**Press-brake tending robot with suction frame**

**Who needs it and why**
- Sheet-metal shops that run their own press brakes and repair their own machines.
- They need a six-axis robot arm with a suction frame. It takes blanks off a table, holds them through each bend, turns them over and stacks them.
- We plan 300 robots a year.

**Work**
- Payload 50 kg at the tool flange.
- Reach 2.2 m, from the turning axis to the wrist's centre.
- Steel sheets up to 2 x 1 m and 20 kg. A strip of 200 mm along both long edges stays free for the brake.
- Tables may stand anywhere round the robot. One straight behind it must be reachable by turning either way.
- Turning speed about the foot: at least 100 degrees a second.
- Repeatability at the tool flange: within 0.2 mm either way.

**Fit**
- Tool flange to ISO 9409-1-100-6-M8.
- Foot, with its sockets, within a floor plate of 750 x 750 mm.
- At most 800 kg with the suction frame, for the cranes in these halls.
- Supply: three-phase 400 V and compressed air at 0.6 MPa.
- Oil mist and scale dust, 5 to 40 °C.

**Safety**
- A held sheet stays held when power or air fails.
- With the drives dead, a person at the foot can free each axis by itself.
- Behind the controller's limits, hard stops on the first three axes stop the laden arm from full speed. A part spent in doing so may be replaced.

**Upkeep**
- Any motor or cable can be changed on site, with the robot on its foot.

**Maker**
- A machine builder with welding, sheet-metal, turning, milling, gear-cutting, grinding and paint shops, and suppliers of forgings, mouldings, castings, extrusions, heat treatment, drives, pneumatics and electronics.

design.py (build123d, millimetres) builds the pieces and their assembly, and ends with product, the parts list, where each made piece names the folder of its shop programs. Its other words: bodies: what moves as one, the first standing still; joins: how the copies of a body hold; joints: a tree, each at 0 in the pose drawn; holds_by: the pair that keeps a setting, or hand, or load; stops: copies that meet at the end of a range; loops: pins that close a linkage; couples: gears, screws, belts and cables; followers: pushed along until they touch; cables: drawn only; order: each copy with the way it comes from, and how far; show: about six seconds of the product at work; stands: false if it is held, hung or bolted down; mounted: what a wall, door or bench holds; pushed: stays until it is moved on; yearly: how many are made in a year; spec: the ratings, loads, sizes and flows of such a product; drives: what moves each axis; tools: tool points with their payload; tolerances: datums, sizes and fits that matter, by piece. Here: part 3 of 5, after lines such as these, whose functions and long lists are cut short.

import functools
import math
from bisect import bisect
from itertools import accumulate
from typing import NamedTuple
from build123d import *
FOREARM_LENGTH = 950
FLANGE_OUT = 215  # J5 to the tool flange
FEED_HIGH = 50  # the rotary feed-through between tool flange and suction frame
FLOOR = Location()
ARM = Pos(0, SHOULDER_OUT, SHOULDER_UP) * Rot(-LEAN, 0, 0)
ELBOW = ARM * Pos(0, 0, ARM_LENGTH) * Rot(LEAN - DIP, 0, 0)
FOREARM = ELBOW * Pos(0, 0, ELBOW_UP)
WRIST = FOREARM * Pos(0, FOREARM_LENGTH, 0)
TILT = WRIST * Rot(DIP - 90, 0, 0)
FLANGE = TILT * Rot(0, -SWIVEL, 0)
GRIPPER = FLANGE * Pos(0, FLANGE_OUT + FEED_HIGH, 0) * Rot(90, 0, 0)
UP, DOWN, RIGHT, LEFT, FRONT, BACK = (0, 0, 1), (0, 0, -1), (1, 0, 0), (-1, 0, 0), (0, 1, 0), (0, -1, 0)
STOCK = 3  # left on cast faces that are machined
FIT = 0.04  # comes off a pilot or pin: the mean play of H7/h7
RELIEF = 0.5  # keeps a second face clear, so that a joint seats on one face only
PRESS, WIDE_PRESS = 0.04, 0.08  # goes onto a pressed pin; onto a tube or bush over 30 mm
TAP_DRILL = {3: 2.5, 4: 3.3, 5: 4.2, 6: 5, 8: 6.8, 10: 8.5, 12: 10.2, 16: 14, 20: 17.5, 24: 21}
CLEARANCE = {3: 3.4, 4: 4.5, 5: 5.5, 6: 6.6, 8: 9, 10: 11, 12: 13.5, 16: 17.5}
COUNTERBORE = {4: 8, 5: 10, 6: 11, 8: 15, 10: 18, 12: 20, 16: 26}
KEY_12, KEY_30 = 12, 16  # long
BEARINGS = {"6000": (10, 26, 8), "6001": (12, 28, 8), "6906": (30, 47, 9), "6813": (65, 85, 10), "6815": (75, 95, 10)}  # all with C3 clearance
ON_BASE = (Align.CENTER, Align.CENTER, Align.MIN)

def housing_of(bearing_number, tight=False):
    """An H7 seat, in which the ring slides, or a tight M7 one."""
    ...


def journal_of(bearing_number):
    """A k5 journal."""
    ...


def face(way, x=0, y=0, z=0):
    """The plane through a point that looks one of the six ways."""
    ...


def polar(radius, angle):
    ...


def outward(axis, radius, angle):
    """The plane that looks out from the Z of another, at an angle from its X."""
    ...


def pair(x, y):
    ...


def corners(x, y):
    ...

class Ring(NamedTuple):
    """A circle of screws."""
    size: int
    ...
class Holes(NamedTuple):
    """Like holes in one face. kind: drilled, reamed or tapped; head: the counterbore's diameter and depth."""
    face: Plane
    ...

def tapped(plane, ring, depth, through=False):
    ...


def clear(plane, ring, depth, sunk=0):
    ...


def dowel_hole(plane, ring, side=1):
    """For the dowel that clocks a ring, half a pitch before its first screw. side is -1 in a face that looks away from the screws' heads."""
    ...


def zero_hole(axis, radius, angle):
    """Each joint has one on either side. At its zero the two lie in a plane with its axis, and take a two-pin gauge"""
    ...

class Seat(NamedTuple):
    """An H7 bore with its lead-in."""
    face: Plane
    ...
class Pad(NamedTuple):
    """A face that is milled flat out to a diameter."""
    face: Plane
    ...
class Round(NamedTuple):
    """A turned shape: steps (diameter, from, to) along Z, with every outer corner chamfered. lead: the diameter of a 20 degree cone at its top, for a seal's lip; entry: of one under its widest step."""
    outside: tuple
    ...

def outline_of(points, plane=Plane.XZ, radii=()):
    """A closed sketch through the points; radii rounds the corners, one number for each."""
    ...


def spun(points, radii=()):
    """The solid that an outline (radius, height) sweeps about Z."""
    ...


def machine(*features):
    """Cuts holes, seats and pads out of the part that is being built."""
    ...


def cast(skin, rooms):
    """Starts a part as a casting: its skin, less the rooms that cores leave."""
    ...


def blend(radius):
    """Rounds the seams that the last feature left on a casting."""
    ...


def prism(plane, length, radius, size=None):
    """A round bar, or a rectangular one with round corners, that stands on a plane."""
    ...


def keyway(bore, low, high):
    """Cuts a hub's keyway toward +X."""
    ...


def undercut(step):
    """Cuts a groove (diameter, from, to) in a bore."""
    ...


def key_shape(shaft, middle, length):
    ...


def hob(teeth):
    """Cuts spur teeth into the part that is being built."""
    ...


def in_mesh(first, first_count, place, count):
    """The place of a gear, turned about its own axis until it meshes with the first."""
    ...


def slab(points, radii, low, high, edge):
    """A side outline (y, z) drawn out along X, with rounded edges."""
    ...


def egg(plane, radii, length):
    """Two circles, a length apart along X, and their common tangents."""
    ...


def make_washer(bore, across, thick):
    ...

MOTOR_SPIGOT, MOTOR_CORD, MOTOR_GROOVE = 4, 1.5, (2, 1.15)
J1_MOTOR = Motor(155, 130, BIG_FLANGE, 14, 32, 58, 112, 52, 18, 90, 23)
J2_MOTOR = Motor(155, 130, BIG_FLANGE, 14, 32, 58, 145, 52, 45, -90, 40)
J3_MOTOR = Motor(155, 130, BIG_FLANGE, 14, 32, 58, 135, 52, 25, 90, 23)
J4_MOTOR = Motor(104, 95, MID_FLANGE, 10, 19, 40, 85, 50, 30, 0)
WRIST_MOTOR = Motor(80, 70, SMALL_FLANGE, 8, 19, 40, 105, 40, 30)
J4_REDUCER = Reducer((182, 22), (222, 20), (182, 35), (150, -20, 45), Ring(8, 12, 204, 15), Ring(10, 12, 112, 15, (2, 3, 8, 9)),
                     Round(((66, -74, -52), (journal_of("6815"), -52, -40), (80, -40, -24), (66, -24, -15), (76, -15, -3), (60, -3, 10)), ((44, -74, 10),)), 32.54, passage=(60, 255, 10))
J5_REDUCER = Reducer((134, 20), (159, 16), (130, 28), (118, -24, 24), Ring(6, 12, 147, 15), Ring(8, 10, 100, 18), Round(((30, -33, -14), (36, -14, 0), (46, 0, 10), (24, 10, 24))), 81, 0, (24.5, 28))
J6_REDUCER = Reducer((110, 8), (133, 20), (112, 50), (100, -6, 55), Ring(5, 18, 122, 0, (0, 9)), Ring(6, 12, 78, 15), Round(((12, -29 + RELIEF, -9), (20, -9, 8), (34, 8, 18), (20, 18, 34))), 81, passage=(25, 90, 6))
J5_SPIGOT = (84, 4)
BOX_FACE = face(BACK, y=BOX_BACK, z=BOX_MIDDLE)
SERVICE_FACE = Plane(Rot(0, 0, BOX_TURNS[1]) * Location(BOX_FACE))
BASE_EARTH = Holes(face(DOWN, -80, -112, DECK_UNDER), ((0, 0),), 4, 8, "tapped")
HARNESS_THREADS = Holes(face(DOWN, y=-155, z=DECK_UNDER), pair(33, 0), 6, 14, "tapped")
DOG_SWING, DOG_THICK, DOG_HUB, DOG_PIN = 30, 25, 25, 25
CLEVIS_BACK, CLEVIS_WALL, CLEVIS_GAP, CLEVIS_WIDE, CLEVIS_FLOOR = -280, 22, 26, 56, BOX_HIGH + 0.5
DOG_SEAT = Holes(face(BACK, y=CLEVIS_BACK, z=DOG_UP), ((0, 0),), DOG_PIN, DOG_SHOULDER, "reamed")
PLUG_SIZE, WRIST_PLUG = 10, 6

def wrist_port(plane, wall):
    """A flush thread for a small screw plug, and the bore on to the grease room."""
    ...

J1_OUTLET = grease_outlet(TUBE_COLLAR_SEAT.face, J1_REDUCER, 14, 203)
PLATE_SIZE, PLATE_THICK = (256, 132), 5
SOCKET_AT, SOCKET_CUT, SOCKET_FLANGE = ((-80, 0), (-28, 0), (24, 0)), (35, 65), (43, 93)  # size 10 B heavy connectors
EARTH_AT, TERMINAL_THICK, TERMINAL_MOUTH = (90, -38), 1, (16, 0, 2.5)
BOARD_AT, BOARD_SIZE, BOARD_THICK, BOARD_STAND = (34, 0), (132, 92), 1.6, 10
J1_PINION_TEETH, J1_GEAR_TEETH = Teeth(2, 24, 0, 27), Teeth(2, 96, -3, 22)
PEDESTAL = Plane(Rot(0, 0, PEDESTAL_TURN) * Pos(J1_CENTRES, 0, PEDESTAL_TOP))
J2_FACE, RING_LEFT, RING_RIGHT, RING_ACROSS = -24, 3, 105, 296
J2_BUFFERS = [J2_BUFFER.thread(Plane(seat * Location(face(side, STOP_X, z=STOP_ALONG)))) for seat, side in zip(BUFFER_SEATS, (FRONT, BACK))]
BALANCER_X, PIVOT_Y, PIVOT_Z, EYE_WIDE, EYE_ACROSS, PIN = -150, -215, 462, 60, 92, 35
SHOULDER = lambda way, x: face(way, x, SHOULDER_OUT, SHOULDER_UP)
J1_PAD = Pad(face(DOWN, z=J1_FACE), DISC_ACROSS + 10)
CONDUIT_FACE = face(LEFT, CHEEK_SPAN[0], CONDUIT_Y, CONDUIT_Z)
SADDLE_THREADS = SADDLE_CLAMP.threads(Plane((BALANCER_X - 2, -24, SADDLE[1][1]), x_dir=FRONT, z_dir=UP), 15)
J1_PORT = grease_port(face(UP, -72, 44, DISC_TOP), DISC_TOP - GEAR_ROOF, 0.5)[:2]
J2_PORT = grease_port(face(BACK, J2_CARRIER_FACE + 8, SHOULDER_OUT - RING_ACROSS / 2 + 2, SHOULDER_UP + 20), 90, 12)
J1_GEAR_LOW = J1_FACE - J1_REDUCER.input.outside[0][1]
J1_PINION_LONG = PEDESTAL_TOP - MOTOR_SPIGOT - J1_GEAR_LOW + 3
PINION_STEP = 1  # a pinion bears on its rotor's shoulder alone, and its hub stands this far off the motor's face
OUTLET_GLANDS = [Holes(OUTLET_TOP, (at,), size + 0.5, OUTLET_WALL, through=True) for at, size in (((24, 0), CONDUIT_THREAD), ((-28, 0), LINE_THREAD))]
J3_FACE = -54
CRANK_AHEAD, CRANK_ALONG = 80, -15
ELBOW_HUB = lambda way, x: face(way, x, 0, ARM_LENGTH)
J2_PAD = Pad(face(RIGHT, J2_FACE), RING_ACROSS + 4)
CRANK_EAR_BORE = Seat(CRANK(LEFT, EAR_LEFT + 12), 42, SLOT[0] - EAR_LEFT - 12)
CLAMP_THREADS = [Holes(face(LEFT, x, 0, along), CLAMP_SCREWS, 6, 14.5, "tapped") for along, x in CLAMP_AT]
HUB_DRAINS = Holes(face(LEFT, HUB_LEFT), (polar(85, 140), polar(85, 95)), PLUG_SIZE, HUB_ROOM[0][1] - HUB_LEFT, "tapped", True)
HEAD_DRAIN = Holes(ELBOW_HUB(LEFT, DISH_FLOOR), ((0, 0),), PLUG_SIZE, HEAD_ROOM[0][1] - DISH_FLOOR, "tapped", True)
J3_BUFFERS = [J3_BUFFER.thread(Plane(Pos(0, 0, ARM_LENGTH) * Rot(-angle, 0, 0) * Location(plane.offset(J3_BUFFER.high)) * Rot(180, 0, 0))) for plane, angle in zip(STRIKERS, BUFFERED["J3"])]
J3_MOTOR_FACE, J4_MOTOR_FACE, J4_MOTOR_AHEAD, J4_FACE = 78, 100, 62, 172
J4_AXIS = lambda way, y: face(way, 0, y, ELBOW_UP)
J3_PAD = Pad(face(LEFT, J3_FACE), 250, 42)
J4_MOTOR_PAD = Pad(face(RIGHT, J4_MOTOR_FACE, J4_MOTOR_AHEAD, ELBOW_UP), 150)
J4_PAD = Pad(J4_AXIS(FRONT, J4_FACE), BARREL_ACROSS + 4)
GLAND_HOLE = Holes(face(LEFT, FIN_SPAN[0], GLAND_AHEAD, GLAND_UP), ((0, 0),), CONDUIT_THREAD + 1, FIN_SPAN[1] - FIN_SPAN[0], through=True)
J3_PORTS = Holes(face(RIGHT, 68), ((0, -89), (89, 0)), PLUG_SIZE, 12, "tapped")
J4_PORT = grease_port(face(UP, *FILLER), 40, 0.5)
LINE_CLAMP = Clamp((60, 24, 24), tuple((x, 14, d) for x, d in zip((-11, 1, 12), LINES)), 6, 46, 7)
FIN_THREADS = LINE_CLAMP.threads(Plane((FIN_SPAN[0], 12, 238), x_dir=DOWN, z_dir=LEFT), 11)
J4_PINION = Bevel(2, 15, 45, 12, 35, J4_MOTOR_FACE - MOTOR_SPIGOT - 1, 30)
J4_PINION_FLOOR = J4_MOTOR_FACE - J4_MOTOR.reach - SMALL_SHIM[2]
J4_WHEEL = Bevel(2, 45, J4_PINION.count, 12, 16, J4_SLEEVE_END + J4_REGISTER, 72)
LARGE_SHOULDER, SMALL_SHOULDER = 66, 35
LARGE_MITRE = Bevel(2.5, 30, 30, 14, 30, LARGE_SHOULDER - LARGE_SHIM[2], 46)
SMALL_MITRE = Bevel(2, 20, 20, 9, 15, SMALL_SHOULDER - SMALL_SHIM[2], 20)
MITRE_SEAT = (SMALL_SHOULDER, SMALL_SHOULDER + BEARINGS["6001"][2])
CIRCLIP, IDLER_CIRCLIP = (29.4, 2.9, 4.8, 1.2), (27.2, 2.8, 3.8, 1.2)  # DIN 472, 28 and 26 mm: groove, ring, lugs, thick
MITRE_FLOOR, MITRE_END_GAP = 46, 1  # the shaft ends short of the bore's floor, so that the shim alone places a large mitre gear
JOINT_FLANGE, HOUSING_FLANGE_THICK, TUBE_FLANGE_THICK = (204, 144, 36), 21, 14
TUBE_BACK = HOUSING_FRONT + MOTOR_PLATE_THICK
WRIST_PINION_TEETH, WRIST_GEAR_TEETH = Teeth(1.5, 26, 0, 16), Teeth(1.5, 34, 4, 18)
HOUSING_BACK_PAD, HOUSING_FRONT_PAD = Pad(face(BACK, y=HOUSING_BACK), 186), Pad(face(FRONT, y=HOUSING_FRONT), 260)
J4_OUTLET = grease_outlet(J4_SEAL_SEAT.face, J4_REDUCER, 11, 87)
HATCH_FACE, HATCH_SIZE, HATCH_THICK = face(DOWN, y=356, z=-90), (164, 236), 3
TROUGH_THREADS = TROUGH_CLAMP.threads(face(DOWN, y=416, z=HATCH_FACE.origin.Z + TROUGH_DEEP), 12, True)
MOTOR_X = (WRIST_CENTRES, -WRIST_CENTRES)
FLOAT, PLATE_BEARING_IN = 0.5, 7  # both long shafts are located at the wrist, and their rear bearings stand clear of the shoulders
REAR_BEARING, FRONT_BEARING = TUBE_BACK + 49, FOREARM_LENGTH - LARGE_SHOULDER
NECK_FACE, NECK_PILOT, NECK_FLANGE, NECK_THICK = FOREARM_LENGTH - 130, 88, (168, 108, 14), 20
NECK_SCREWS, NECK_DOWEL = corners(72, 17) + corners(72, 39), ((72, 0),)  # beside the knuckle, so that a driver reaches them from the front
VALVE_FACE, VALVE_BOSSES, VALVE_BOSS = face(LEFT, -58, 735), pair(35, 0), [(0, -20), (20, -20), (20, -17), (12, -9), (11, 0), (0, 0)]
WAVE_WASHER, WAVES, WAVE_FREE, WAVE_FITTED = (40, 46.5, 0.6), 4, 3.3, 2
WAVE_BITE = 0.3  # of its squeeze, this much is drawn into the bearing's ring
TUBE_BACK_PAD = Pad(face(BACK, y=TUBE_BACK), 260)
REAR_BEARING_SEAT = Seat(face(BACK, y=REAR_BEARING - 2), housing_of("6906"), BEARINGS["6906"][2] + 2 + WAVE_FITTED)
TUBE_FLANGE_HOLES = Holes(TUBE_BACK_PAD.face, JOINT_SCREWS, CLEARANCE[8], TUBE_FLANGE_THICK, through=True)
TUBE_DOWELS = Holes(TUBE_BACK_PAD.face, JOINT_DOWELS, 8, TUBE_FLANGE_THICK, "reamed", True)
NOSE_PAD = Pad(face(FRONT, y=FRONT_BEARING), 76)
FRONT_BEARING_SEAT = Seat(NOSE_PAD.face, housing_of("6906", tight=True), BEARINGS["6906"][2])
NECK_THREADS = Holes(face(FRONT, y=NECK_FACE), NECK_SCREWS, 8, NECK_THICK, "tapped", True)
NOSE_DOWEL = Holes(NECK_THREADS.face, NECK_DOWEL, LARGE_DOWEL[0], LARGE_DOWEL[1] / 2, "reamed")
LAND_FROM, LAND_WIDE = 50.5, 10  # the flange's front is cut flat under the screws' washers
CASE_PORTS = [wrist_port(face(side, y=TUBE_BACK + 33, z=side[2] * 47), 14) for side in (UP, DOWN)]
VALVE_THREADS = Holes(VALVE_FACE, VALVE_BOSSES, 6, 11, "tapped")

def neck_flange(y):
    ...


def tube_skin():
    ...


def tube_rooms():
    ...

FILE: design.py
def make_forearm_tube():
    with BuildPart() as part:
        cast(tube_skin(), tube_rooms())
        with Locations(face(FRONT, y=NECK_FACE)):
            add(make_washer(NECK_PILOT - FIT, 2 * NECK_FLANGE[0], 20), mode=Mode.SUBTRACT)
        with Locations(*(face(side, y=TUBE_BACK + TUBE_FLANGE_THICK + LAND_WIDE / 2, z=side[2] * LAND_FROM) for side in (UP, DOWN))):
            Box(JOINT_FLANGE[0], LAND_WIDE, JOINT_FLANGE[1] / 2, align=ON_BASE, mode=Mode.SUBTRACT)
        machine(TUBE_BACK_PAD, REAR_BEARING_SEAT, TUBE_FLANGE_HOLES, TUBE_DOWELS, NOSE_PAD, FRONT_BEARING_SEAT, NECK_THREADS, NOSE_DOWEL, VALVE_THREADS, *CASE_PORTS[0], *CASE_PORTS[1])
    return part.part


def make_wave_washer():
    bore, across, thick = WAVE_WASHER
    rise, steps = WAVE_FITTED + WAVE_BITE - thick, 12
    with BuildPart() as wave:
        for k in range(steps + 1):
            with BuildSketch(Plane.XZ.rotated((0, 0, 360 / WAVES * k / steps))), Locations((bore / 2, rise * math.cos(math.pi * k / steps) ** 2)):
                Rectangle((across - bore) / 2, thick, align=Align.MIN)
        loft()
    with BuildPart() as part:
        with PolarLocations(0, WAVES):
            add(wave.part)
    return part.part


# The bracket stands on the tube's left. Its X points forward and its Y down
VALVE_SIZE, VALVE_AT, BRACKET_THICK = (104, 124, 104), (0, -74), 5
BRACKET, BRACKET_CLAMP_AT = [(-50, 16), (52, 16), (52, -124), (-146, -124), (-146, -58), (-84, -58)], (-130, -91)
VALVE_SCREWS = corners(36, 40)
BRACKET_TOP = face(UP, z=BRACKET_THICK)
BRACKET_HOLES = Holes(BRACKET_TOP, VALVE_THREADS.at + tuple((VALVE_AT[0] + y, VALVE_AT[1] + x) for x, y in VALVE_SCREWS), CLEARANCE[6], BRACKET_THICK, through=True)
BRACKET_THREADS = LINE_CLAMP.threads(Plane((*BRACKET_CLAMP_AT, BRACKET_THICK), x_dir=FRONT, z_dir=UP), BRACKET_THICK, True)
VALVE_BOX_THREADS = Holes(face(DOWN), VALVE_SCREWS, 6, 10, "tapped")
VALVE_PORTS = ((34, 22), (14, 22), (-6, 22))  # on each end: two for air, one for leads


def make_valve_bracket():
    with BuildPart() as part:
        extrude(outline_of(BRACKET, Plane.XY, (10, 10, 10, 10, 10, 20)), BRACKET_THICK, UP)
        machine(BRACKET_HOLES, BRACKET_THREADS)
    return part.part


def make_valve_box():
    with BuildPart() as part:
        Box(*VALVE_SIZE, align=ON_BASE)
        fillet(part.edges().filter_by(Axis.Z) + part.faces().sort_by(Axis.Z)[-1].edges(), 8)
        with Locations(*(face(way, x, way[1] * VALVE_SIZE[1] / 2, z) for way in (FRONT, BACK) for x, z in VALVE_PORTS)):
            Cylinder(9, 12, align=ON_BASE)
        machine(VALVE_BOX_THREADS)
    return part.part


# ---------------------------------------------------------------- shafts and spur gears of the wrist
END_WASHER, PINION_WASHER, MITRE_WASHER = (5.3, 15, 2.5), (6.4, 24, 2), (6.4, 32, 3)
END_THREAD = (5, 11)
SHOULDER_15 = 15
JOURNAL_12, JOURNAL_30 = journal_of("6001"), journal_of("6906")
PINION_LONG = WRIST_MOTOR.reach - MOTOR_SPIGOT
J6_PINION_TEETH, J5_PINION_TEETH = WRIST_PINION_TEETH._replace(low=14, high=30), WRIST_PINION_TEETH._replace(low=32, high=48)
WRIST_PINION_FOOT = (24, 0, PINION_STEP)
J6_PINION = Round((WRIST_PINION_FOOT, (33, PINION_STEP, J6_PINION_TEETH.low), (J6_PINION_TEETH.tip, *J6_PINION_TEETH[2:]), (33, J6_PINION_TEETH.high, PINION_LONG + 0.5)), ((WRIST_MOTOR.shaft, 0, PINION_LONG + 0.5),))
J5_PINION = Round((WRIST_PINION_FOOT, (33, PINION_STEP, J5_PINION_TEETH.low), (J5_PINION_TEETH.tip, *J5_PINION_TEETH[2:])), ((WRIST_MOTOR.shaft, 0, PINION_LONG + 0.5), (26, PINION_LONG + 0.5, J5_PINION_TEETH.high)))
WRIST_GEAR = Round(((20, 0, WRIST_GEAR_TEETH.low), (WRIST_GEAR_TEETH.tip, *WRIST_GEAR_TEETH[2:])), ((12, 0, WRIST_GEAR_TEETH.high),))
FLAT_TEETH = WRIST_GEAR_TEETH._replace(low=0, high=14)
TUBE_GEAR = Round(((FLAT_TEETH.tip, 0, 14), (44, 14, 25), (38, 25, 26)), ((30, 0, 26),))
TUBE_GEAR_SET_SCREW = Holes(face(FRONT, y=22, z=19.5), ((0, 0),), 5, 9, "tapped", True)
IDLER = Round(((FLAT_TEETH.tip, 0, 14),), ((22.5, 0, 3), (housing_of("6000", tight=True), 3, 14)))
TUBE_SHAFT_BACK = REAR_BEARING - TUBE_GEAR.inside[0][2]
TUBE_SHAFT_LONG = FOREARM_LENGTH - MITRE_FLOOR - MITRE_END_GAP - TUBE_SHAFT_BACK
TUBE_SHAFT = Round(((JOURNAL_30, 0, 35), (32, 35, TUBE_SHAFT_LONG - 28), (JOURNAL_30, TUBE_SHAFT_LONG - 28, TUBE_SHAFT_LONG)), ((18, 0, TUBE_SHAFT_LONG),))
TUBE_SHAFT_KEYS = (12, TUBE_SHAFT_LONG - 9.5)
INNER_SHAFT_BACK = TUBE_BACK - PLATE_BEARING_IN
INNER_SHAFT_LONG = FOREARM_LENGTH - SMALL_MITRE.web - 0.5 - INNER_SHAFT_BACK
INNER_SHAFT = Round(((JOURNAL_12, 0, 26), (SHOULDER_15, 26, INNER_SHAFT_LONG - 27.5), (JOURNAL_12, INNER_SHAFT_LONG - 27.5, INNER_SHAFT_LONG)))
INNER_SHAFT_KEYS = (17, INNER_SHAFT_LONG - 10)
INNER_SHAFT_THREAD = Holes(face(UP, z=INNER_SHAFT_LONG), ((0, 0),), *END_THREAD, "tapped")
# Cross shafts and their cartridges are measured from the apex of their mitre gears.
WRIST_HALF, CHEEK_IN, CHEEK_OUT, OUTER_BEARING = 56, 59, 80, 70
CROSS_GEAR = OUTER_BEARING + BEARINGS["6001"][2]
CROSS_END = CROSS_GEAR + WRIST_GEAR_TEETH.high
CROSS_SHAFT = Round(((JOURNAL_12, SMALL_MITRE.web + 0.5, MITRE_SEAT[1]), (SHOULDER_15, MITRE_SEAT[1], OUTER_BEARING), (JOURNAL_12, OUTER_BEARING, CROSS_END - 0.5)))
CROSS_SHAFT_KEYS = (25.5, CROSS_GEAR + 9)
CROSS_SHAFT_THREADS = [Holes(face(way, z=z), ((0, 0),), *END_THREAD, "tapped") for way, z in ((DOWN, CROSS_SHAFT.outside[0][1]), (UP, CROSS_SHAFT.outside[2][2]))]
CARTRIDGE_PILOT, CARTRIDGE_SCREWS = 44, Ring(4, 4, 53, 45)
CIRCLIP_GROOVE = (CIRCLIP[0], SMALL_SHOULDER - CIRCLIP[3] - 0.1, SMALL_SHOULDER)
IDLER_GROOVE = (IDLER_CIRCLIP[0], IDLER.inside[1][1] + BEARINGS["6000"][2], IDLER.inside[1][1] + BEARINGS["6000"][2] + IDLER_CIRCLIP[3] + 0.1)
J5_SEAL = (68, 90, 10)  # it shuts the gear cover's grease room behind the support bearing, on the cartridge's plunge ground collar
CARTRIDGE = Round(((CARTRIDGE_PILOT - FIT, 31, WRIST_HALF), (J5_SEAL[0], WRIST_HALF, CHEEK_OUT - BEARINGS["6813"][2]), (journal_of("6813"), CHEEK_OUT - BEARINGS["6813"][2], CHEEK_OUT)), ((housing_of("6001"), 31, CROSS_GEAR), (24.5, CROSS_GEAR, CHEEK_OUT)), entry=64.8)
CARTRIDGE_HOLES = clear(face(UP, z=CHEEK_OUT), CARTRIDGE_SCREWS, CHEEK_OUT - WRIST_HALF, 7)
IDLER_PIN = Round(((8 + PRESS, -16, 0), (14, 0, 5), (journal_of("6000"), 5, 12.5)))
IDLER_PIN_THREAD = Holes(face(UP, z=12.5), ((0, 0),), 5, 9, "tapped")


def make_j5_pinion():
    with BuildPart() as part:
        revolve(outline_of(J5_PINION.outline()), Axis.Z)
        keyway(*J5_PINION.inside[0])
        hob(J5_PINION_TEETH)
    return part.part


def make_j6_pinion():
    with BuildPart() as part:
        revolve(outline_of(J6_PINION.outline()), Axis.Z)
        keyway(*J6_PINION.inside[0])
        hob(J6_PINION_TEETH)
    return part.part


@functools.cache
def make_wrist_gear():
    with BuildPart() as part:
        revolve(outline_of(WRIST_GEAR.outline()), Axis.Z)
        keyway(*WRIST_GEAR.inside[0])
        hob(WRIST_GEAR_TEETH)
    return part.part


def make_tube_gear():
    with BuildPart() as part:
        revolve(outline_of(TUBE_GEAR.outline()), Axis.Z)
        keyway(*TUBE_GEAR.inside[0])
        hob(FLAT_TEETH)
        machine(TUBE_GEAR_SET_SCREW)
    return part.part


def make_idler():
    with BuildPart() as part:
        revolve(outline_of(IDLER.outline()), Axis.Z)
        undercut(IDLER_GROOVE)
        hob(FLAT_TEETH)
    return part.part


def make_idler_pin():
    with BuildPart() as part:
        revolve(outline_of(IDLER_PIN.outline()), Axis.Z)
        machine(IDLER_PIN_THREAD)
    return part.part


def make_tube_shaft():
    with BuildPart() as part:
        revolve(outline_of(TUBE_SHAFT.outline()), Axis.Z)
        for middle in TUBE_SHAFT_KEYS:
            add(key_shape(30, middle, KEY_30), mode=Mode.SUBTRACT)
    return part.part


def make_inner_shaft():
    with BuildPart() as part:
        revolve(outline_of(INNER_SHAFT.outline()), Axis.Z)
        for middle in INNER_SHAFT_KEYS:
            add(key_shape(12, middle, KEY_12), mode=Mode.SUBTRACT)
        machine(INNER_SHAFT_THREAD)
    return part.part


@functools.cache
def make_cross_shaft():
    with BuildPart() as part:
        revolve(outline_of(CROSS_SHAFT.outline()), Axis.Z)
        for middle in CROSS_SHAFT_KEYS:
            add(key_shape(12, middle, KEY_12), mode=Mode.SUBTRACT)
        machine(*CROSS_SHAFT_THREADS)
    return part.part


@functools.cache
def make_cartridge():
    with BuildPart() as part:
        revolve(outline_of(CARTRIDGE.outline()), Axis.Z)
        undercut(CIRCLIP_GROOVE)
        machine(CARTRIDGE_HOLES)
    return part.part


# ---------------------------------------------------------------- wrist
NECK_BACK = NECK_FACE - FOREARM_LENGTH
KNUCKLE = [(0, -WRIST_HALF - STOCK), (38, -WRIST_HALF - STOCK), (46, -36), (60, 18), (60, WRIST_HALF + STOCK), (0, WRIST_HALF + STOCK)]
KNUCKLE_ROOM = [(0, -80), (19, -80), (19, -28), (36, -26), (45, 12), (41, 36), (39, 50), (39, 80), (0, 80)]
NECK, COLLAR_THICK = [(0, NECK_BACK), (50, NECK_BACK), (50, -16), (40, 0), (0, 0)], 22
NECK_ROOM = [(0, NECK_BACK - 20), (41.5, NECK_BACK - 20), (41.5, -26), (26, -14), (0, -14)]
NECK_PAD = Pad(face(BACK, y=NECK_BACK), 200)
NECK_SEAT = Seat(NECK_PAD.face, NECK_PILOT, 16)
NECK_HOLES = Holes(face(FRONT, y=NECK_BACK + COLLAR_THICK), NECK_SCREWS, CLEARANCE[8], COLLAR_THICK, through=True, head=(18, 1), above=2)
COLLAR_DOWEL = NOSE_DOWEL._replace(face=NECK_PAD.face)
KNUCKLE_RIGHT_PAD, KNUCKLE_LEFT_PAD = Pad(face(RIGHT, WRIST_HALF), 126), Pad(face(LEFT, -WRIST_HALF), 90)
KNUCKLE_RIGHT_SEAT = Seat(KNUCKLE_RIGHT_PAD.face, J5_SPIGOT[0], 9)

KNUCKLE_THROAT = Seat(KNUCKLE_RIGHT_PAD.face.offset(-KNUCKLE_RIGHT_SEAT.depth), 82, 12, 0)  # the large mitre gear passes it
KNUCKLE_DOWEL, KNUCKLE_ZERO = dowel_hole(KNUCKLE_RIGHT_PAD.face, J5_REDUCER.hub), zero_hole(face(RIGHT, 28), 60, 90)
KNUCKLE_PORT = wrist_port(face(DOWN, y=10, z=-54), 16)
KNUCKLE_RIGHT_THREADS = tapped(KNUCKLE_RIGHT_PAD.face, J5_REDUCER.hub, 15)  # the two beside the neck open into the gear room, and the thread locker seals them
KNUCKLE_LEFT_SEAT = Seat(KNUCKLE_LEFT_PAD.face, CARTRIDGE_PILOT, 30)
KNUCKLE_LEFT_THREADS = tapped(KNUCKLE_LEFT_PAD.face, CARTRIDGE_SCREWS, 9.5)


@functools.cache
def wrist_skin():
    with BuildPart() as part:
        with Locations(face(RIGHT)):
            add(spun(KNUCKLE, (0, 0, 20, 30, 0, 0)))
        with Locations(face(FRONT)):
            add(spun(NECK, (0, 0, 10, 0, 0)))
        blend(8)
        extrude(neck_flange(NECK_BACK - STOCK), COLLAR_THICK + STOCK, FRONT)
        blend(3)
    return part.part


def wrist_rooms():
    return face(RIGHT) * spun(KNUCKLE_ROOM, (0, 0, 0, 5, 20)), face(FRONT) * spun(NECK_ROOM, (0, 0, 10))


def make_wrist_body():
    with BuildPart() as part:
        cast(wrist_skin(), wrist_rooms())
        machine(COLLAR_DOWEL, KNUCKLE_THROAT, KNUCKLE_DOWEL, KNUCKLE_ZERO, *KNUCKLE_PORT)
        machine(NECK_PAD, NECK_SEAT, NECK_HOLES, KNUCKLE_RIGHT_PAD, KNUCKLE_RIGHT_SEAT, KNUCKLE_RIGHT_THREADS, KNUCKLE_LEFT_PAD, KNUCKLE_LEFT_SEAT, KNUCKLE_LEFT_THREADS)
    return part.part


CROSS_AHEAD = 96
J6_FACE = CROSS_AHEAD + SMALL_SHOULDER - J6_REDUCER.input.outside[0][2]
IDLER_CENTRES = WRIST_GEAR_TEETH.module * WRIST_GEAR_TEETH.count
IDLER_AT = (CROSS_AHEAD / 2, -math.sqrt(IDLER_CENTRES ** 2 - (CROSS_AHEAD / 2) ** 2))
LEFT_CHEEK, RIGHT_CHEEK = (58, 42), (81, 42)
BRIDGE = [(68, -8), (78, -24), (122, -44), (136, -36), (136, 36), (122, 44), (78, 24), (68, 8)]
SNOUT = [(0, 96), (26, 96), (67, 122), (67, J6_FACE + STOCK), (0, J6_FACE + STOCK)]
SNOUT_ROOM = [(0, 90), (19, 90), (24, 104), (24, 112), (42, 124), (42, 160), (0, 160)]
CROSS_ROOM = [(0, -100), (19, -100), (19, -31), (23, -28), (23, -2), (17, 4), (17, 40), (0, 40)]
CROSS_AXIS = lambda way, x: face(way, x, CROSS_AHEAD)
COVER_SCREWS = (polar(50, 135), polar(50, 225), (24, 44), (22, -45), (80, 37), (80, -37))

LEFT_CHEEK_PAD, RIGHT_CHEEK_PAD = Pad(face(LEFT, -CHEEK_OUT, 40), 210), Pad(face(RIGHT, CHEEK_OUT, 28), 230)
J5_SEAT = Seat(face(RIGHT, CHEEK_OUT), J5_REDUCER.pilot[0], CHEEK_OUT - CHEEK_IN)
J5_THREADS = tapped(J5_SEAT.face, J5_REDUCER.rim, 14)
SUPPORT_SEAT = Seat(face(LEFT, -CHEEK_OUT), housing_of("6813"), CHEEK_OUT - CHEEK_IN)  # it runs through, in line with the seat of J5
J5_SEAL_SEAT = Seat(face(RIGHT, -CHEEK_IN), *J5_SEAL[1:], 1)
STAY_THREADS = Holes(J5_SEAT.face, ((102, 0), (124, 0)), 6, 12, "tapped")
CARTRIDGE_RECESS = Seat(CROSS_AXIS(LEFT, -CHEEK_OUT), CARTRIDGE.outside[1][0] + 0.5, CHEEK_OUT - WRIST_HALF)
CARTRIDGE_SEAT = Seat(CROSS_AXIS(LEFT, -WRIST_HALF), CARTRIDGE_PILOT, 28)
CARTRIDGE_THREADS = tapped(CARTRIDGE_SEAT.face, CARTRIDGE_SCREWS, 9.5)
IDLER_HOLE = Holes(SUPPORT_SEAT.face, (IDLER_AT,), 8, CHEEK_OUT - CHEEK_IN, "reamed", True)
COVER_THREADS = Holes(SUPPORT_SEAT.face, COVER_SCREWS, 5, 11, "tapped")
J6_PAD = Pad(face(FRONT, y=J6_FACE), 140)
J6_SEAT = Seat(J6_PAD.face, J6_REDUCER.pilot[0], J6_REDUCER.pilot[1] + 1)
J6_THREADS = tapped(J6_PAD.face, J6_REDUCER.rim, 11.5)
TILT_DOWELS = dowel_hole(J5_SEAT.face, J5_REDUCER.rim), dowel_hole(J6_PAD.face, J6_REDUCER.rim)
J6_ZERO = 110
TILT_ZEROS = zero_hole(face(RIGHT, 70), RIGHT_CHEEK[0], 90), zero_hole(face(FRONT, y=133), SNOUT[2][0], J6_ZERO)
SNOUT_PORT = wrist_port(outward(face(FRONT, y=127), SNOUT[2][0] - 0.5, 250), 28)


@functools.cache
def tilt_skin():
    with BuildPart() as part:
        extrude(egg(face(LEFT, -CHEEK_IN), LEFT_CHEEK, CROSS_AHEAD), CHEEK_OUT - CHEEK_IN + STOCK, LEFT)
        extrude(egg(face(RIGHT, CHEEK_IN), RIGHT_CHEEK, CROSS_AHEAD), CHEEK_OUT - CHEEK_IN + STOCK, RIGHT)
        add(slab(BRIDGE, (16, 20, 10, 0, 0, 10, 20, 16), -CHEEK_IN, CHEEK_IN, 0))
        with Locations(CROSS_AXIS(RIGHT, -CHEEK_IN)):
            Cone(40, 36, 15, align=ON_BASE)
        with Locations(face(FRONT)):
            add(spun(SNOUT, (0, 0, 8)))
    return part.part


def tilt_rooms():
    return face(FRONT) * spun(SNOUT_ROOM, (0, 3, 0, 0, 4)), CROSS_AXIS(RIGHT, 0) * spun(CROSS_ROOM), prism(face(RIGHT), 100, J5_SEAT.d / 2 - STOCK), prism(face(LEFT), 100, SUPPORT_SEAT.d / 2 - STOCK)


def make_tilting_housing():
    with BuildPart() as part:
        cast(tilt_skin(), tilt_rooms())
        machine(LEFT_CHEEK_PAD, RIGHT_CHEEK_PAD, J5_SEAT, J5_THREADS, SUPPORT_SEAT, CARTRIDGE_RECESS, CARTRIDGE_SEAT, CARTRIDGE_THREADS, IDLER_HOLE, COVER_THREADS)
        machine(J6_PAD, J6_SEAT, J6_THREADS, *TILT_DOWELS, *TILT_ZEROS, *SNOUT_PORT, J5_SEAL_SEAT, STAY_THREADS)
    return part.part


COVER_HIGH, COVER_DEEP = 29, 25
COVER_POCKETS = (((0, 0), 78), (IDLER_AT, 58), ((CROSS_AHEAD, 0), 58))
# The J5 reducer locates the tilting housing, so the cover stands clear of the floating support bearing, and of the second cartridge's end
COVER_RELIEFS = [Seat(face(DOWN, x), across + 2 * RELIEF, RELIEF, 0) for x, across in ((0, BEARINGS["6813"][1]), (CROSS_AHEAD, BEARINGS["6813"][0]))]
COVER_HOLES = Holes(face(UP, z=COVER_HIGH), COVER_SCREWS, CLEARANCE[5], COVER_HIGH, through=True, head=(COUNTERBORE[5], 8))
COVER_PORTS = [wrist_port(face(side, x, z=COVER_DEEP / 2), 20) for side, x in ((LEFT, -LEFT_CHEEK[0]), (RIGHT, CROSS_AHEAD + LEFT_CHEEK[1]))]
HOSE_CLAMP, HOSE_BUNDLE, HOSE_SCREWS = (26, 36, 24), 17, ((-7, 16), (7, 16))
COVER_CLAMP_AT = (52, 12)
COVER_CLAMP_THREADS = Holes(COVER_HOLES.face, tuple((COVER_CLAMP_AT[0] + x, COVER_CLAMP_AT[1] + y) for x, y in HOSE_SCREWS), 5, 12.5, "tapped")
HOSE_CLAMP_HOLES = Holes(face(UP, z=HOSE_CLAMP[2]), HOSE_SCREWS, CLEARANCE[5], HOSE_CLAMP[2], through=True)


def make_hose_clamp():
    """Its two halves as one body"""
    long, wide, high = HOSE_CLAMP
    with BuildPart() as part:
        with BuildSketch(face(RIGHT, z=high / 2)):
            with Locations(((wide - high) / 2, 0)):
                RectangleRounded(wide, high, 2)
            Circle(HOSE_BUNDLE / 2, mode=Mode.SUBTRACT)
        extrude(amount=long / 2, both=True)
        machine(HOSE_CLAMP_HOLES)
    return part.part


def make_gear_cover():
    with BuildPart() as part:
        extrude(egg(Plane.XY, LEFT_CHEEK, CROSS_AHEAD), COVER_HIGH, UP)
        chamfer(part.faces().sort_by(Axis.Z)[-1].edges(), 1)
        machine(*(Seat(face(DOWN, *at), d, COVER_DEEP, 0) for at, d in COVER_POCKETS), *COVER_RELIEFS, COVER_HOLES, COVER_CLAMP_THREADS, *COVER_PORTS[0], *COVER_PORTS[1])
    return part.part


CAP_HIGH, CAP_DEEP = 24, 17
CAP_REGISTER = J5_REDUCER.nose[1] - J5_REDUCER.flange[1] + RELIEF  # the cap seats on the case's flange alone
J5_CAP = Round(((J5_REDUCER.flange[0] + 3, 0, CAP_HIGH),), ((J5_REDUCER.nose[0] + 2 * FIT, 0, CAP_REGISTER), (122, CAP_REGISTER, CAP_DEEP), (0, CAP_DEEP, CAP_HIGH)), 1)
J5_CAP_HOLES = clear(face(UP, z=CAP_HIGH), J5_REDUCER.rim, CAP_HIGH, 11)
CAP_PORT = Holes(J5_CAP_HOLES.face, ((0, 0),), WRIST_PLUG, CAP_HIGH - CAP_DEEP, "tapped", True)


def make_reducer_cap():
    with BuildPart() as part:
        revolve(outline_of(J5_CAP.outline()), Axis.Z)
        machine(J5_CAP_HOLES, CAP_PORT)
    return part.part


# Tool flange ISO 9409-1-100-6-M8
FLANGE_THICK = FLANGE_OUT - J6_FACE - J6_REDUCER.carrier[2]
TOOL_SCREWS, TOOL_PILOT, TOOL_DOWEL = Ring(8, 6, 100), 63, (polar(50, 30),)
TOOL_FLANGE = Round(((125, -4, FLANGE_THICK),), ((J6_REDUCER.carrier[0], -4, 0), (58, 0, 2), (TAP_DRILL[PLUG_SIZE], 2, FLANGE_THICK - 6), (TOOL_PILOT, FLANGE_THICK - 6, FLANGE_THICK)))
J6_OUTLET = Holes(face(UP, z=TOOL_FLANGE.inside[2][2]), ((0, 0),), PLUG_SIZE, TOOL_FLANGE.inside[2][2] - TOOL_FLANGE.inside[2][1], "tapped", True)  # reached through the adapter plate and the feed-through
TOOL_FACE = face(UP, z=FLANGE_THICK)
TOOL_FLANGE_HOLES = clear(TOOL_FACE, J6_REDUCER.hub, FLANGE_THICK, 9)
TOOL_THREADS = tapped(TOOL_FACE, TOOL_SCREWS, 12.5)
TOOL_DOWEL_HOLE = Holes(TOOL_FACE, TOOL_DOWEL, 8, 8, "reamed")
FLANGE_DOWEL, FLANGE_ZERO = dowel_hole(face(DOWN), J6_REDUCER.hub, -1), zero_hole(face(UP, z=8), TOOL_FLANGE.outside[0][0] / 2, J6_ZERO)


def make_tool_flange():
    with BuildPart() as part:
        revolve(outline_of(TOOL_FLANGE.outline()), Axis.Z)
        machine(TOOL_FLANGE_HOLES, TOOL_THREADS, TOOL_DOWEL_HOLE, FLANGE_DOWEL, FLANGE_ZERO, J6_OUTLET)
    return part.part


# ---------------------------------------------------------------- rotary feed-through
# It takes both air lines and both leads across J6, at any angle. z = 0 lies on the adapter plate; both faces are ISO 9409-1-100-6-M8.
# Its bearings, seals, ring channels and slip rings are left out
SPIGOT_HIGH, FEED_BORE, FEED_FOOT, FEED_RING = 5, 24, 140, (160, 17, 47)
FEED_ROTOR = Round(((FEED_FOOT, 0, 16), (120, 16, 28), (128, 28, 36), (120, 36, FEED_HIGH), (TOOL_PILOT - FIT, FEED_HIGH, FEED_HIGH + SPIGOT_HIGH)), ((TOOL_PILOT, 0, SPIGOT_HIGH + 1), (FEED_BORE, SPIGOT_HIGH + 1, FEED_HIGH + SPIGOT_HIGH)))
FEED_DOWELS = [Holes(face(side, z=z), tuple((x, -side[2] * y) for x, y in TOOL_DOWEL), 8, 8, "reamed") for side, z in ((DOWN, 0), (UP, FEED_HIGH))]
FEED_OUTLETS, FEED_LEVEL = ((8, 12), (-8, 8)), 8  # on either side of the foot, for a hose and a lead: off the middle, across
FEED_BLOCK, FEED_FORK = (26, 58), (18, 36)  # on the ring's left and right
FEED_INLET_X, FEED_INLETS, FEED_NIPPLE = -92, ((7, 12), (-7, 12), (20, 8), (-20, 8)), 10
STAY_THICK, STAY_WIDE, STAY_PLAY = 6, 20, 0.3
STAY_ENDS = (STAY_THREADS.at[0][0] - 12, FLANGE_OUT + FEED_HIGH - FEED_RING[1] - 2)
STAY_HOLES = Holes(face(UP, z=STAY_THICK), STAY_THREADS.at, CLEARANCE[6], STAY_THICK, through=True)


def make_feed_rotor():
    with BuildPart() as part:
        revolve(outline_of(FEED_ROTOR.outline()), Axis.Z)
        for side in (LEFT, RIGHT):
            for y, d in FEED_OUTLETS:
                add(prism(face(side, side[0] * (FEED_FOOT / 2 + FEED_NIPPLE), y, FEED_LEVEL), -2 * FEED_NIPPLE, d / 2))
        machine(clear(face(UP, z=FEED_HIGH), TOOL_SCREWS, FEED_HIGH), *FEED_DOWELS)
    return part.part


def make_feed_ring():
    across, low, high = FEED_RING
    _, (neck, _, _), (race, start, end), *_ = FEED_ROTOR.outside
    with BuildPart() as part:
        revolve(outline_of(Round(((across, low, high),), ((neck + 0.06, low, start - 0.03), (race + 0.1, start - 0.03, end + 0.03), (neck + 0.06, end + 0.03, high))).outline()), Axis.Z)
        with BuildSketch(Plane.XY.offset(low + 1)):
            with Locations((FEED_INLET_X + 3, 0)):
                RectangleRounded(FEED_BLOCK[0] + 4, FEED_BLOCK[1], 4)
            with Locations((CHEEK_OUT + 1, 0)):
                RectangleRounded(*FEED_FORK, 3)
        extrude(amount=high - low - 2)
        with Locations((CHEEK_OUT - 1, 0, low)):
            Box(FEED_FORK[0], STAY_WIDE + 2 * STAY_PLAY, high - low, align=(Align.MIN, Align.CENTER, Align.MIN), mode=Mode.SUBTRACT)
        for y, d in FEED_INLETS:
            add(prism(face(UP, FEED_INLET_X, y, high - 1), FEED_NIPPLE + 1, d / 2))
    return part.part


def make_torque_stay():
    """From the tilting housing's right cheek into the fork of the feed-through's ring, which it keeps from turning against 10 N m of seal friction."""
    with BuildPart() as part:
        with BuildSketch(), Locations((sum(STAY_ENDS) / 2, 0)):
            RectangleRounded(STAY_ENDS[1] - STAY_ENDS[0], STAY_WIDE, 5)
        extrude(amount=STAY_THICK)
        machine(STAY_HOLES)
    return part.part


# ---------------------------------------------------------------- suction frame
ADAPTER_SIZE, ADAPTER_THICK = (300, 280), 15
RAIL_LONG, RAIL_SIZE, RAIL_Y = 1540, (45, 90), 118
RAIL_SLOT = ((5, 0), (5, 5), (10, 5), (10, 9), (6, 12.5))  # 10 mm T-slot: half width, depth
RAIL_CORE = 10
RAIL_TOP = -ADAPTER_THICK
RAIL_UNDER = RAIL_TOP - RAIL_SIZE[1]
BAR_SIZE, BAR_THICK, BAR_PITCH, BAR_COUNT = (30, 490), 10, 150, 10
CUP_Y, END_CUP, CUP_DROP, CUP_ACROSS, STEM = 228, (835, 60), 58, 60, 14
END_PLATE_SIZE, END_PLATE_X, END_SCREW_X = (140, 280), 790, 742
BAR_X = [(k - (BAR_COUNT - 1) / 2) * BAR_PITCH for k in range(BAR_COUNT)]
EJECTOR_X, EJECTOR_SIZE, EJECTOR_SCREWS = 132, (28, 96, 30), pair(0, 28)
ADAPTER_RAIL_HOLES = Holes(face(UP), corners(45, RAIL_Y) + corners(130, RAIL_Y), CLEARANCE[8], ADAPTER_THICK, through=True)
ADAPTER_TOOL_HOLES = clear(face(UP), TOOL_SCREWS, ADAPTER_THICK)
ADAPTER_DOWEL = Holes(face(UP), tuple((x, -y) for x, y in TOOL_DOWEL), 8, ADAPTER_THICK, "reamed", True)
ADAPTER_THREADS = Holes(face(UP), corners(EJECTOR_X, EJECTOR_SCREWS[1][1]), 5, ADAPTER_THICK, "tapped", True)
ADAPTER_BORE = Holes(face(UP, z=SPIGOT_HIGH), ((0, 0),), FEED_BORE, SPIGOT_HIGH + ADAPTER_THICK, through=True)
BAR_HOLES = Holes(face(UP, z=BAR_THICK), pair(0, RAIL_Y), CLEARANCE[8], BAR_THICK, through=True)
BAR_CUP_HOLES = Holes(BAR_HOLES.face, pair(0, CUP_Y), STEM + 0.5, BAR_THICK, through=True)
END_HOLES = BAR_HOLES._replace(at=tuple((END_SCREW_X - END_PLATE_X, y) for y in (-RAIL_Y, RAIL_Y)))
END_CUP_HOLES = BAR_CUP_HOLES._replace(at=tuple((END_CUP[0] - END_PLATE_X, y) for y in (-END_CUP[1], END_CUP[1])))
END_WINDOW = (70, 160, 12)
TEE_UP, CUP_HOSE, STEM_NUT = 44, 6, 7
CUP_HIGH, CUP_THREAD, CUP_NECK = 30, 10, 22
CUP_INSERT = Round(((18, CUP_NECK - 2, CUP_NECK), (13, CUP_NECK, CUP_HIGH)), ((4, CUP_NECK - 2, CUP_NECK), (CUP_THREAD, CUP_NECK, CUP_HIGH)), 0)


def make_adapter_plate():
    with BuildPart() as part:
        with BuildSketch():
            Rectangle(*ADAPTER_SIZE)
        extrude(amount=-ADAPTER_THICK)
        Cylinder((TOOL_PILOT - FIT) / 2, SPIGOT_HIGH, align=ON_BASE)
        chamfer(part.faces().sort_by(Axis.Z)[-1].edges(), 0.5)
        machine(ADAPTER_RAIL_HOLES, ADAPTER_TOOL_HOLES, ADAPTER_DOWEL, ADAPTER_THREADS, ADAPTER_BORE)
    return part.part


def rail_section():
    wide, high = RAIL_SIZE
    slot = [*RAIL_SLOT, *((-x, y) for x, y in RAIL_SLOT[::-1])]
    with BuildSketch() as sketch:
        RectangleRounded(wide, high, 3)
        with Locations(Pos(0, -high / 2), Pos(0, high / 2) * Rot(0, 0, 180), *(Pos(side * wide / 2, y) * Rot(0, 0, side * 90) for side in (-1, 1) for y in (-high / 4, high / 4))):
            Polygon(*slot, align=None, mode=Mode.SUBTRACT)
        with Locations(*pair(0, high / 4)):
            Circle(RAIL_CORE / 2, mode=Mode.SUBTRACT)
        RectangleRounded(wide - 8, 18, 4, mode=Mode.SUBTRACT)
        with Locations(*corners(wide / 2 - 6, high / 2 - 6)):
            RectangleRounded(6.5, 6.5, 1.5, mode=Mode.SUBTRACT)
    return sketch.sketch


@functools.cache
def make_rail():
    with BuildPart() as part:
        extrude(rail_section(), RAIL_LONG / 2, both=True)
    return part.part


@functools.cache
def make_rail_cap():
    """Its pegs are drawn without their barbs"""
    with BuildPart() as part:
        with BuildSketch():
            RectangleRounded(*RAIL_SIZE, 3)
        extrude(amount=4)
        with BuildSketch(), Locations(*pair(0, RAIL_SIZE[1] / 4)):
            Circle(RAIL_CORE / 2 + PRESS)
        extrude(amount=-10)
    return part.part


@functools.cache
def make_t_nut():
    """For a 10 mm slot: z = 0 is the rail's face."""
    with BuildPart() as part:
        extrude(outline_of([(-4.8, -0.8), (4.8, -0.8), (4.8, -5), (9.6, -5), (9.6, -8.6), (6.5, -11), (-6.5, -11), (-9.6, -8.6), (-9.6, -5), (-4.8, -5)], Plane.YZ), 10, both=True)
        Hole(4)
    return part.part


@functools.cache
def make_cup_bar():
    with BuildPart() as part:
        Box(*BAR_SIZE, BAR_THICK, align=ON_BASE)
        machine(BAR_HOLES, BAR_CUP_HOLES)
    return part.part


@functools.cache
def make_end_plate():
    with BuildPart() as part:
        with BuildSketch():
            RectangleRounded(*END_PLATE_SIZE, 12)
            with Locations((-16, 0)):
                RectangleRounded(*END_WINDOW, mode=Mode.SUBTRACT)
        extrude(amount=BAR_THICK)
        machine(END_HOLES, END_CUP_HOLES)
    return part.part


@functools.cache
def make_cup_stem():
    """z = 0 is the underside of its bar. Guide, sprung plunger, flow valve and hose tee are one body"""
    with BuildPart() as part:
        revolve(outline_of(Round(((CUP_THREAD, CUP_NECK - CUP_DROP, CUP_HIGH - CUP_DROP), (16, CUP_HIGH - CUP_DROP, -5), (21, -5, 0), (STEM, 0, 24), (12, 24, TEE_UP + 8))).outline()), Axis.Z)
        with Locations(face(RIGHT, z=TEE_UP)):
            Cylinder(CUP_HOSE / 2, STEM, mode=Mode.SUBTRACT)
        with Locations((0, 0, CUP_NECK - CUP_DROP)):
            Cylinder(2, TEE_UP + CUP_DROP - CUP_NECK, align=ON_BASE, mode=Mode.SUBTRACT)
    return part.part


@functools.cache
def make_cup_insert():
    with BuildPart() as part:
        revolve(outline_of(CUP_INSERT.outline()), Axis.Z)
    return part.part


@functools.cache
def make_cup():
    """Ribs inside its lip press through the oil on a sheet."""
    r = CUP_ACROSS / 2
    with BuildPart() as rib:
        extrude(outline_of([(8, 1.5), (r - 6, 1.5), (r - 6, 4), (14, 13), (8, 14)]), 1, both=True)
    with BuildPart() as part:
        revolve(outline_of([(r, 0), (r, 2), (19, 13), (13, CUP_NECK), (12, CUP_HIGH), *CUP_INSERT.contour()[::-1], (2, CUP_NECK - 2), (2, 14), (13, 12), (r - 3, 0)]), Axis.Z)
        with PolarLocations(0, 8, 22.5):
            add(rib.part)
    return part.part


@functools.cache
def make_ejector():
    with BuildPart() as part:
        Box(*EJECTOR_SIZE, align=ON_BASE)
        fillet(part.edges().filter_by(Axis.Z), 3)
        machine(Holes(face(UP, z=EJECTOR_SIZE[2]), EJECTOR_SCREWS, CLEARANCE[5], EJECTOR_SIZE[2], through=True))
    return part.part


# ---------------------------------------------------------------- places
FLIP = Rot(180, 0, 0)


def on(frame, plane):
    return frame * Location(plane)


def heads(frame, *patterns, lift=0):
    """Where screws bear on the faces of these holes."""
    return [on(frame, holes.face) * Pos(x, y, lift - holes.head[1]) for holes in patterns for x, y in holes.at]


def far_heads(frame, holes, lift=0):
    """Where screws bear that enter these holes from their far end."""
    return [on(frame, holes.face) * Pos(x, y, -holes.depth - lift) * FLIP for x, y in holes.at]


def flange_heads(place, motor):
    return far_heads(place, clear(Plane.XY, motor.screws, motor.flange))


def spot(frame, *point):
    return list((frame * Pos(*point)).position)


def way(frame, direction):
    return list(Vector(spot(frame, *direction)) - frame.position)


PANEL, SERVICE = Location(BOX_FACE), Location(SERVICE_FACE)
PANEL_SOCKETS = [PANEL * Pos(*at, PLATE_THICK) for at in SOCKET_AT]
EARTHS = [PANEL * Pos(*EARTH_AT) * FLIP * Rot(0, 0, 180), Location(BASE_EARTH.face) * Rot(0, 0, 90)]
BOARD = SERVICE * Pos(*BOARD_AT, -BOARD_STAND) * FLIP
HARNESS_AT, DOG = Location(HARNESS_THREADS.face), Location(DOG_SEAT.face.offset(-CLEVIS_WALL - (CLEVIS_GAP + DOG_THICK) / 2))
J1_UNIT = Location(J1_PAD.face)
CENTRE_GEAR = Pos(0, 0, J1_GEAR_LOW)
J1_PINION_AT = in_mesh(CENTRE_GEAR, J1_GEAR_TEETH.count, Location(PEDESTAL) * Pos(0, 0, -MOTOR_SPIGOT - J1_PINION_LONG), J1_PINION_TEETH.count)
J1_DRIVE = Location(PEDESTAL) * Rot(0, 180, 0)
J2_UNIT, J2_HUB, J2_DRIVE = on(ARM, J2_PAD.face), Location(SHOULDER(RIGHT, J2_FACE)), Location(SHOULDER(LEFT, RING_RIGHT))
J3_UNIT, J3_HUB, J3_DRIVE = on(ELBOW, J3_PAD.face), on(ARM, ELBOW_HUB(LEFT, J3_FACE)), on(ELBOW, face(LEFT, J3_MOTOR_FACE)) * Rot(0, 0, -90)
J4_UNIT, J4_DRIVE = on(ELBOW, J4_PAD.face), on(ELBOW, J4_MOTOR_PAD.face) * FLIP * Rot(0, 0, 90)
J4_WHEEL_AT = on(ELBOW, J4_AXIS(FRONT, J4_MOTOR_AHEAD))
J4_PINION_AT = in_mesh(J4_WHEEL_AT, J4_WHEEL.count, on(ELBOW, J4_MOTOR_PAD.face.offset(-J4_MOTOR_FACE)), J4_PINION.count)
MOTOR_PLATE, HATCH = on(FOREARM, HOUSING_FRONT_PAD.face), on(FOREARM, HATCH_FACE)
J5_DRIVE, J6_DRIVE = (MOTOR_PLATE * Pos(x, 0, 0) * Rot(0, 0, turn) for x, turn in zip(MOTOR_X, (-90, 90)))
J5_UNIT, J5_HUB, J6_UNIT = on(TILT, J5_SEAT.face), on(WRIST, J5_SEAT.face), on(TILT, J6_PAD.face)
J6_MITRE = on(TILT, face(FRONT, y=CROSS_AHEAD))
CROSS_2 = in_mesh(J6_MITRE, SMALL_MITRE.count, on(TILT, CROSS_AXIS(LEFT, 0)), SMALL_MITRE.count)
IDLER_PIN_AT = on(TILT, SUPPORT_SEAT.face) * Pos(*IDLER_AT)
IDLER_GEAR = in_mesh(CROSS_2, FLAT_TEETH.count, IDLER_PIN_AT * Pos(0, 0, 2), FLAT_TEETH.count)
CROSS_1 = in_mesh(IDLER_GEAR, FLAT_TEETH.count, on(TILT, face(LEFT)), FLAT_TEETH.count)
INNER_MITRE = in_mesh(CROSS_1, SMALL_MITRE.count, on(WRIST, face(BACK)), SMALL_MITRE.count)
INNER_AT = INNER_MITRE * Pos(0, 0, FOREARM_LENGTH - INNER_SHAFT_BACK) * FLIP
J6_PINION_AT = in_mesh(INNER_AT, FLAT_TEETH.count, J6_DRIVE * Pos(0, 0, MOTOR_SPIGOT), J6_PINION_TEETH.count)
TUBE_MITRE = INNER_MITRE
TUBE_AT = TUBE_MITRE * Pos(0, 0, FOREARM_LENGTH - TUBE_SHAFT_BACK) * FLIP
J5_MITRE = in_mesh(TUBE_MITRE, LARGE_MITRE.count, on(WRIST, face(RIGHT)), LARGE_MITRE.count)
J5_PINION_AT = in_mesh(TUBE_AT, FLAT_TEETH.count, J5_DRIVE * Pos(0, 0, MOTOR_SPIGOT), J5_PINION_TEETH.count)
CARTRIDGES = [on(WRIST, face(LEFT)), on(TILT, CROSS_AXIS(LEFT, 0))]
GEAR_COVER, REDUCER_CAP = on(TILT, SUPPORT_SEAT.face), J5_UNIT * Pos(0, 0, J5_REDUCER.flange[1])
TOOL = on(FLANGE, face(FRONT, y=FLANGE_OUT - FLANGE_THICK))
PIVOT, CRANK_POINT = Vector(BALANCER_X, PIVOT_Y, PIVOT_Z), Vector(spot(ARM, BALANCER_X, CRANK_AHEAD, CRANK_ALONG))
PUSH = (CRANK_POINT - PIVOT).normalized()
EYES = [Location(Plane(PIVOT, x_dir=PUSH, z_dir=RIGHT)), Location(Plane(CRANK_POINT, x_dir=-PUSH, z_dir=RIGHT))]
CRANK_PIN_AT = on(ARM, CRANK_EAR_BORE.face) * FLIP
SADDLE_AT, OUTLET, GLAND = Location(SADDLE_THREADS.face), Location(CONDUIT_FACE), on(ELBOW, GLAND_HOLE.face)
OUTLET_GLAND, LINE_GLAND = heads(OUTLET, *OUTLET_GLANDS)
BUFFERS = {"J2 buffer": heads(FLOOR, *J2_BUFFERS), "J3 buffer": heads(ARM, *J3_BUFFERS)}
CLAMPS = [on(ARM, holes.face) for holes in CLAMP_THREADS]
VALVE_BRACKET = on(FOREARM, VALVE_FACE)
VALVE_BOX = VALVE_BRACKET * Pos(*VALVE_AT, BRACKET_THICK) * Rot(0, 0, -90)
LINE_CLAMPS, TROUGH_AT = [on(ELBOW, FIN_THREADS.face), on(VALVE_BRACKET, BRACKET_THREADS.face)], on(FOREARM, TROUGH_THREADS.face)
FEED = TILT * FLANGE.inverse() * GRIPPER
RAILS = [GRIPPER * Pos(0, y, RAIL_TOP - RAIL_SIZE[1] / 2) * Location(face(RIGHT)) for y in (-RAIL_Y, RAIL_Y)]
BARS = [GRIPPER * Pos(x, 0, RAIL_UNDER - BAR_THICK) for x in BAR_X]
END_PLATES = [GRIPPER * Rot(0, 0, turn) * Pos(END_PLATE_X, 0, RAIL_UNDER - BAR_THICK) for turn in (0, 180)]
STEMS = [bar * Pos(*at) for bar in BARS for at in BAR_CUP_HOLES.at] + [plate * Pos(*at) * Rot(0, 0, 90) for plate in END_PLATES for at in END_CUP_HOLES.at]
EJECTORS = [GRIPPER * Pos(x, 0, 0) for x in (-EJECTOR_X, EJECTOR_X)]
HOSE_CLAMP_AT = GEAR_COVER * Pos(*COVER_CLAMP_AT, COVER_HIGH)
BAR_SCREWS = [place for bar in BARS for place in far_heads(bar, BAR_HOLES)] + [place for plate in END_PLATES for place in far_heads(plate, END_HOLES)]
DRIVES = ((J1_DRIVE, J1_MOTOR), (J2_DRIVE, J2_MOTOR), (J3_DRIVE, J3_MOTOR), (J4_DRIVE, J4_MOTOR), (J5_DRIVE, WRIST_MOTOR), (J6_DRIVE, WRIST_MOTOR))
PLUGS = [drive * socket for drive, motor in DRIVES for socket in motor.sockets]
PLUG_THREADS, PLUG_PIECES = [size for _, motor in DRIVES for size in motor.plugs], {17: "Motor plug", 23: "Medium power plug", 40: "Large power plug"}
PLUG_COPIES = [f"{PLUG_PIECES[size]}-{PLUG_THREADS[:k + 1].count(size)}" for k, size in enumerate(PLUG_THREADS)]

PORTS = [on(frame, port[1].face) for frame, port in ((FLOOR, J1_PORT), (FLOOR, J2_PORT), (ELBOW, J4_PORT))] + heads(ELBOW, J3_PORTS) + heads(ARM, HUB_DRAINS, HEAD_DRAIN)
PORTS += [on(FLOOR, J1_OUTLET[1].face), on(FOREARM, J4_OUTLET[1].face), on(TOOL, J6_OUTLET.face.offset(-1))]
WRIST_PORTS = [on(frame, port[0].face.offset(-0.5)) for frame, ports in ((FOREARM, CASE_PORTS), (WRIST, [KNUCKLE_PORT]), (TILT, [SNOUT_PORT]), (GEAR_COVER, COVER_PORTS), (REDUCER_CAP, [[CAP_PORT]])) for port in ports]
SMALL_BEARINGS = [INNER_AT, INNER_MITRE * Pos(0, 0, MITRE_SEAT[0]), *(cross * Pos(0, 0, z) for cross in (CROSS_1, CROSS_2) for z in (MITRE_SEAT[0], OUTER_BEARING))]
TUBE_BEARINGS = [on(FOREARM, face(FRONT, y=REAR_BEARING)), on(FOREARM, face(BACK, y=FRONT_BEARING))]
SMALL_KEYS = [shaft * Pos(0, 0, z) for shaft, seats in ((INNER_AT, INNER_SHAFT_KEYS), (CROSS_1, CROSS_SHAFT_KEYS), (CROSS_2, CROSS_SHAFT_KEYS), (J6_UNIT, [J6_REDUCER.key_at])) for z in seats]
LARGE_KEYS = [TUBE_AT * Pos(0, 0, z) for z in TUBE_SHAFT_KEYS] + [J5_MITRE * Pos(0, 0, CHEEK_OUT + J5_REDUCER.key_at)]
SMALL_SHIMS = [mitre * Pos(0, 0, SMALL_MITRE.back) for mitre in (INNER_MITRE, CROSS_1, CROSS_2, J6_MITRE)] + [J4_PINION_AT * Pos(0, 0, J4_PINION_FLOOR)]
J4_BEARING = J4_UNIT * Pos(0, 0, J4_REDUCER.input.outside[1][2]) * FLIP
SHAFT_ENDS = [*(mitre * Pos(0, 0, SMALL_MITRE.web) * FLIP for mitre in (INNER_MITRE, CROSS_1, CROSS_2, J6_MITRE)), *(cross * Pos(0, 0, CROSS_END) for cross in (CROSS_1, CROSS_2)), IDLER_PIN_AT * Pos(0, 0, 13)]
PINION_ENDS = [pinion * Pos(0, 0, J6_PINION.inside[0][2]) for pinion in (J5_PINION_AT, J6_PINION_AT)]
MITRE_END = J5_MITRE * Pos(0, 0, LARGE_MITRE.web) * FLIP
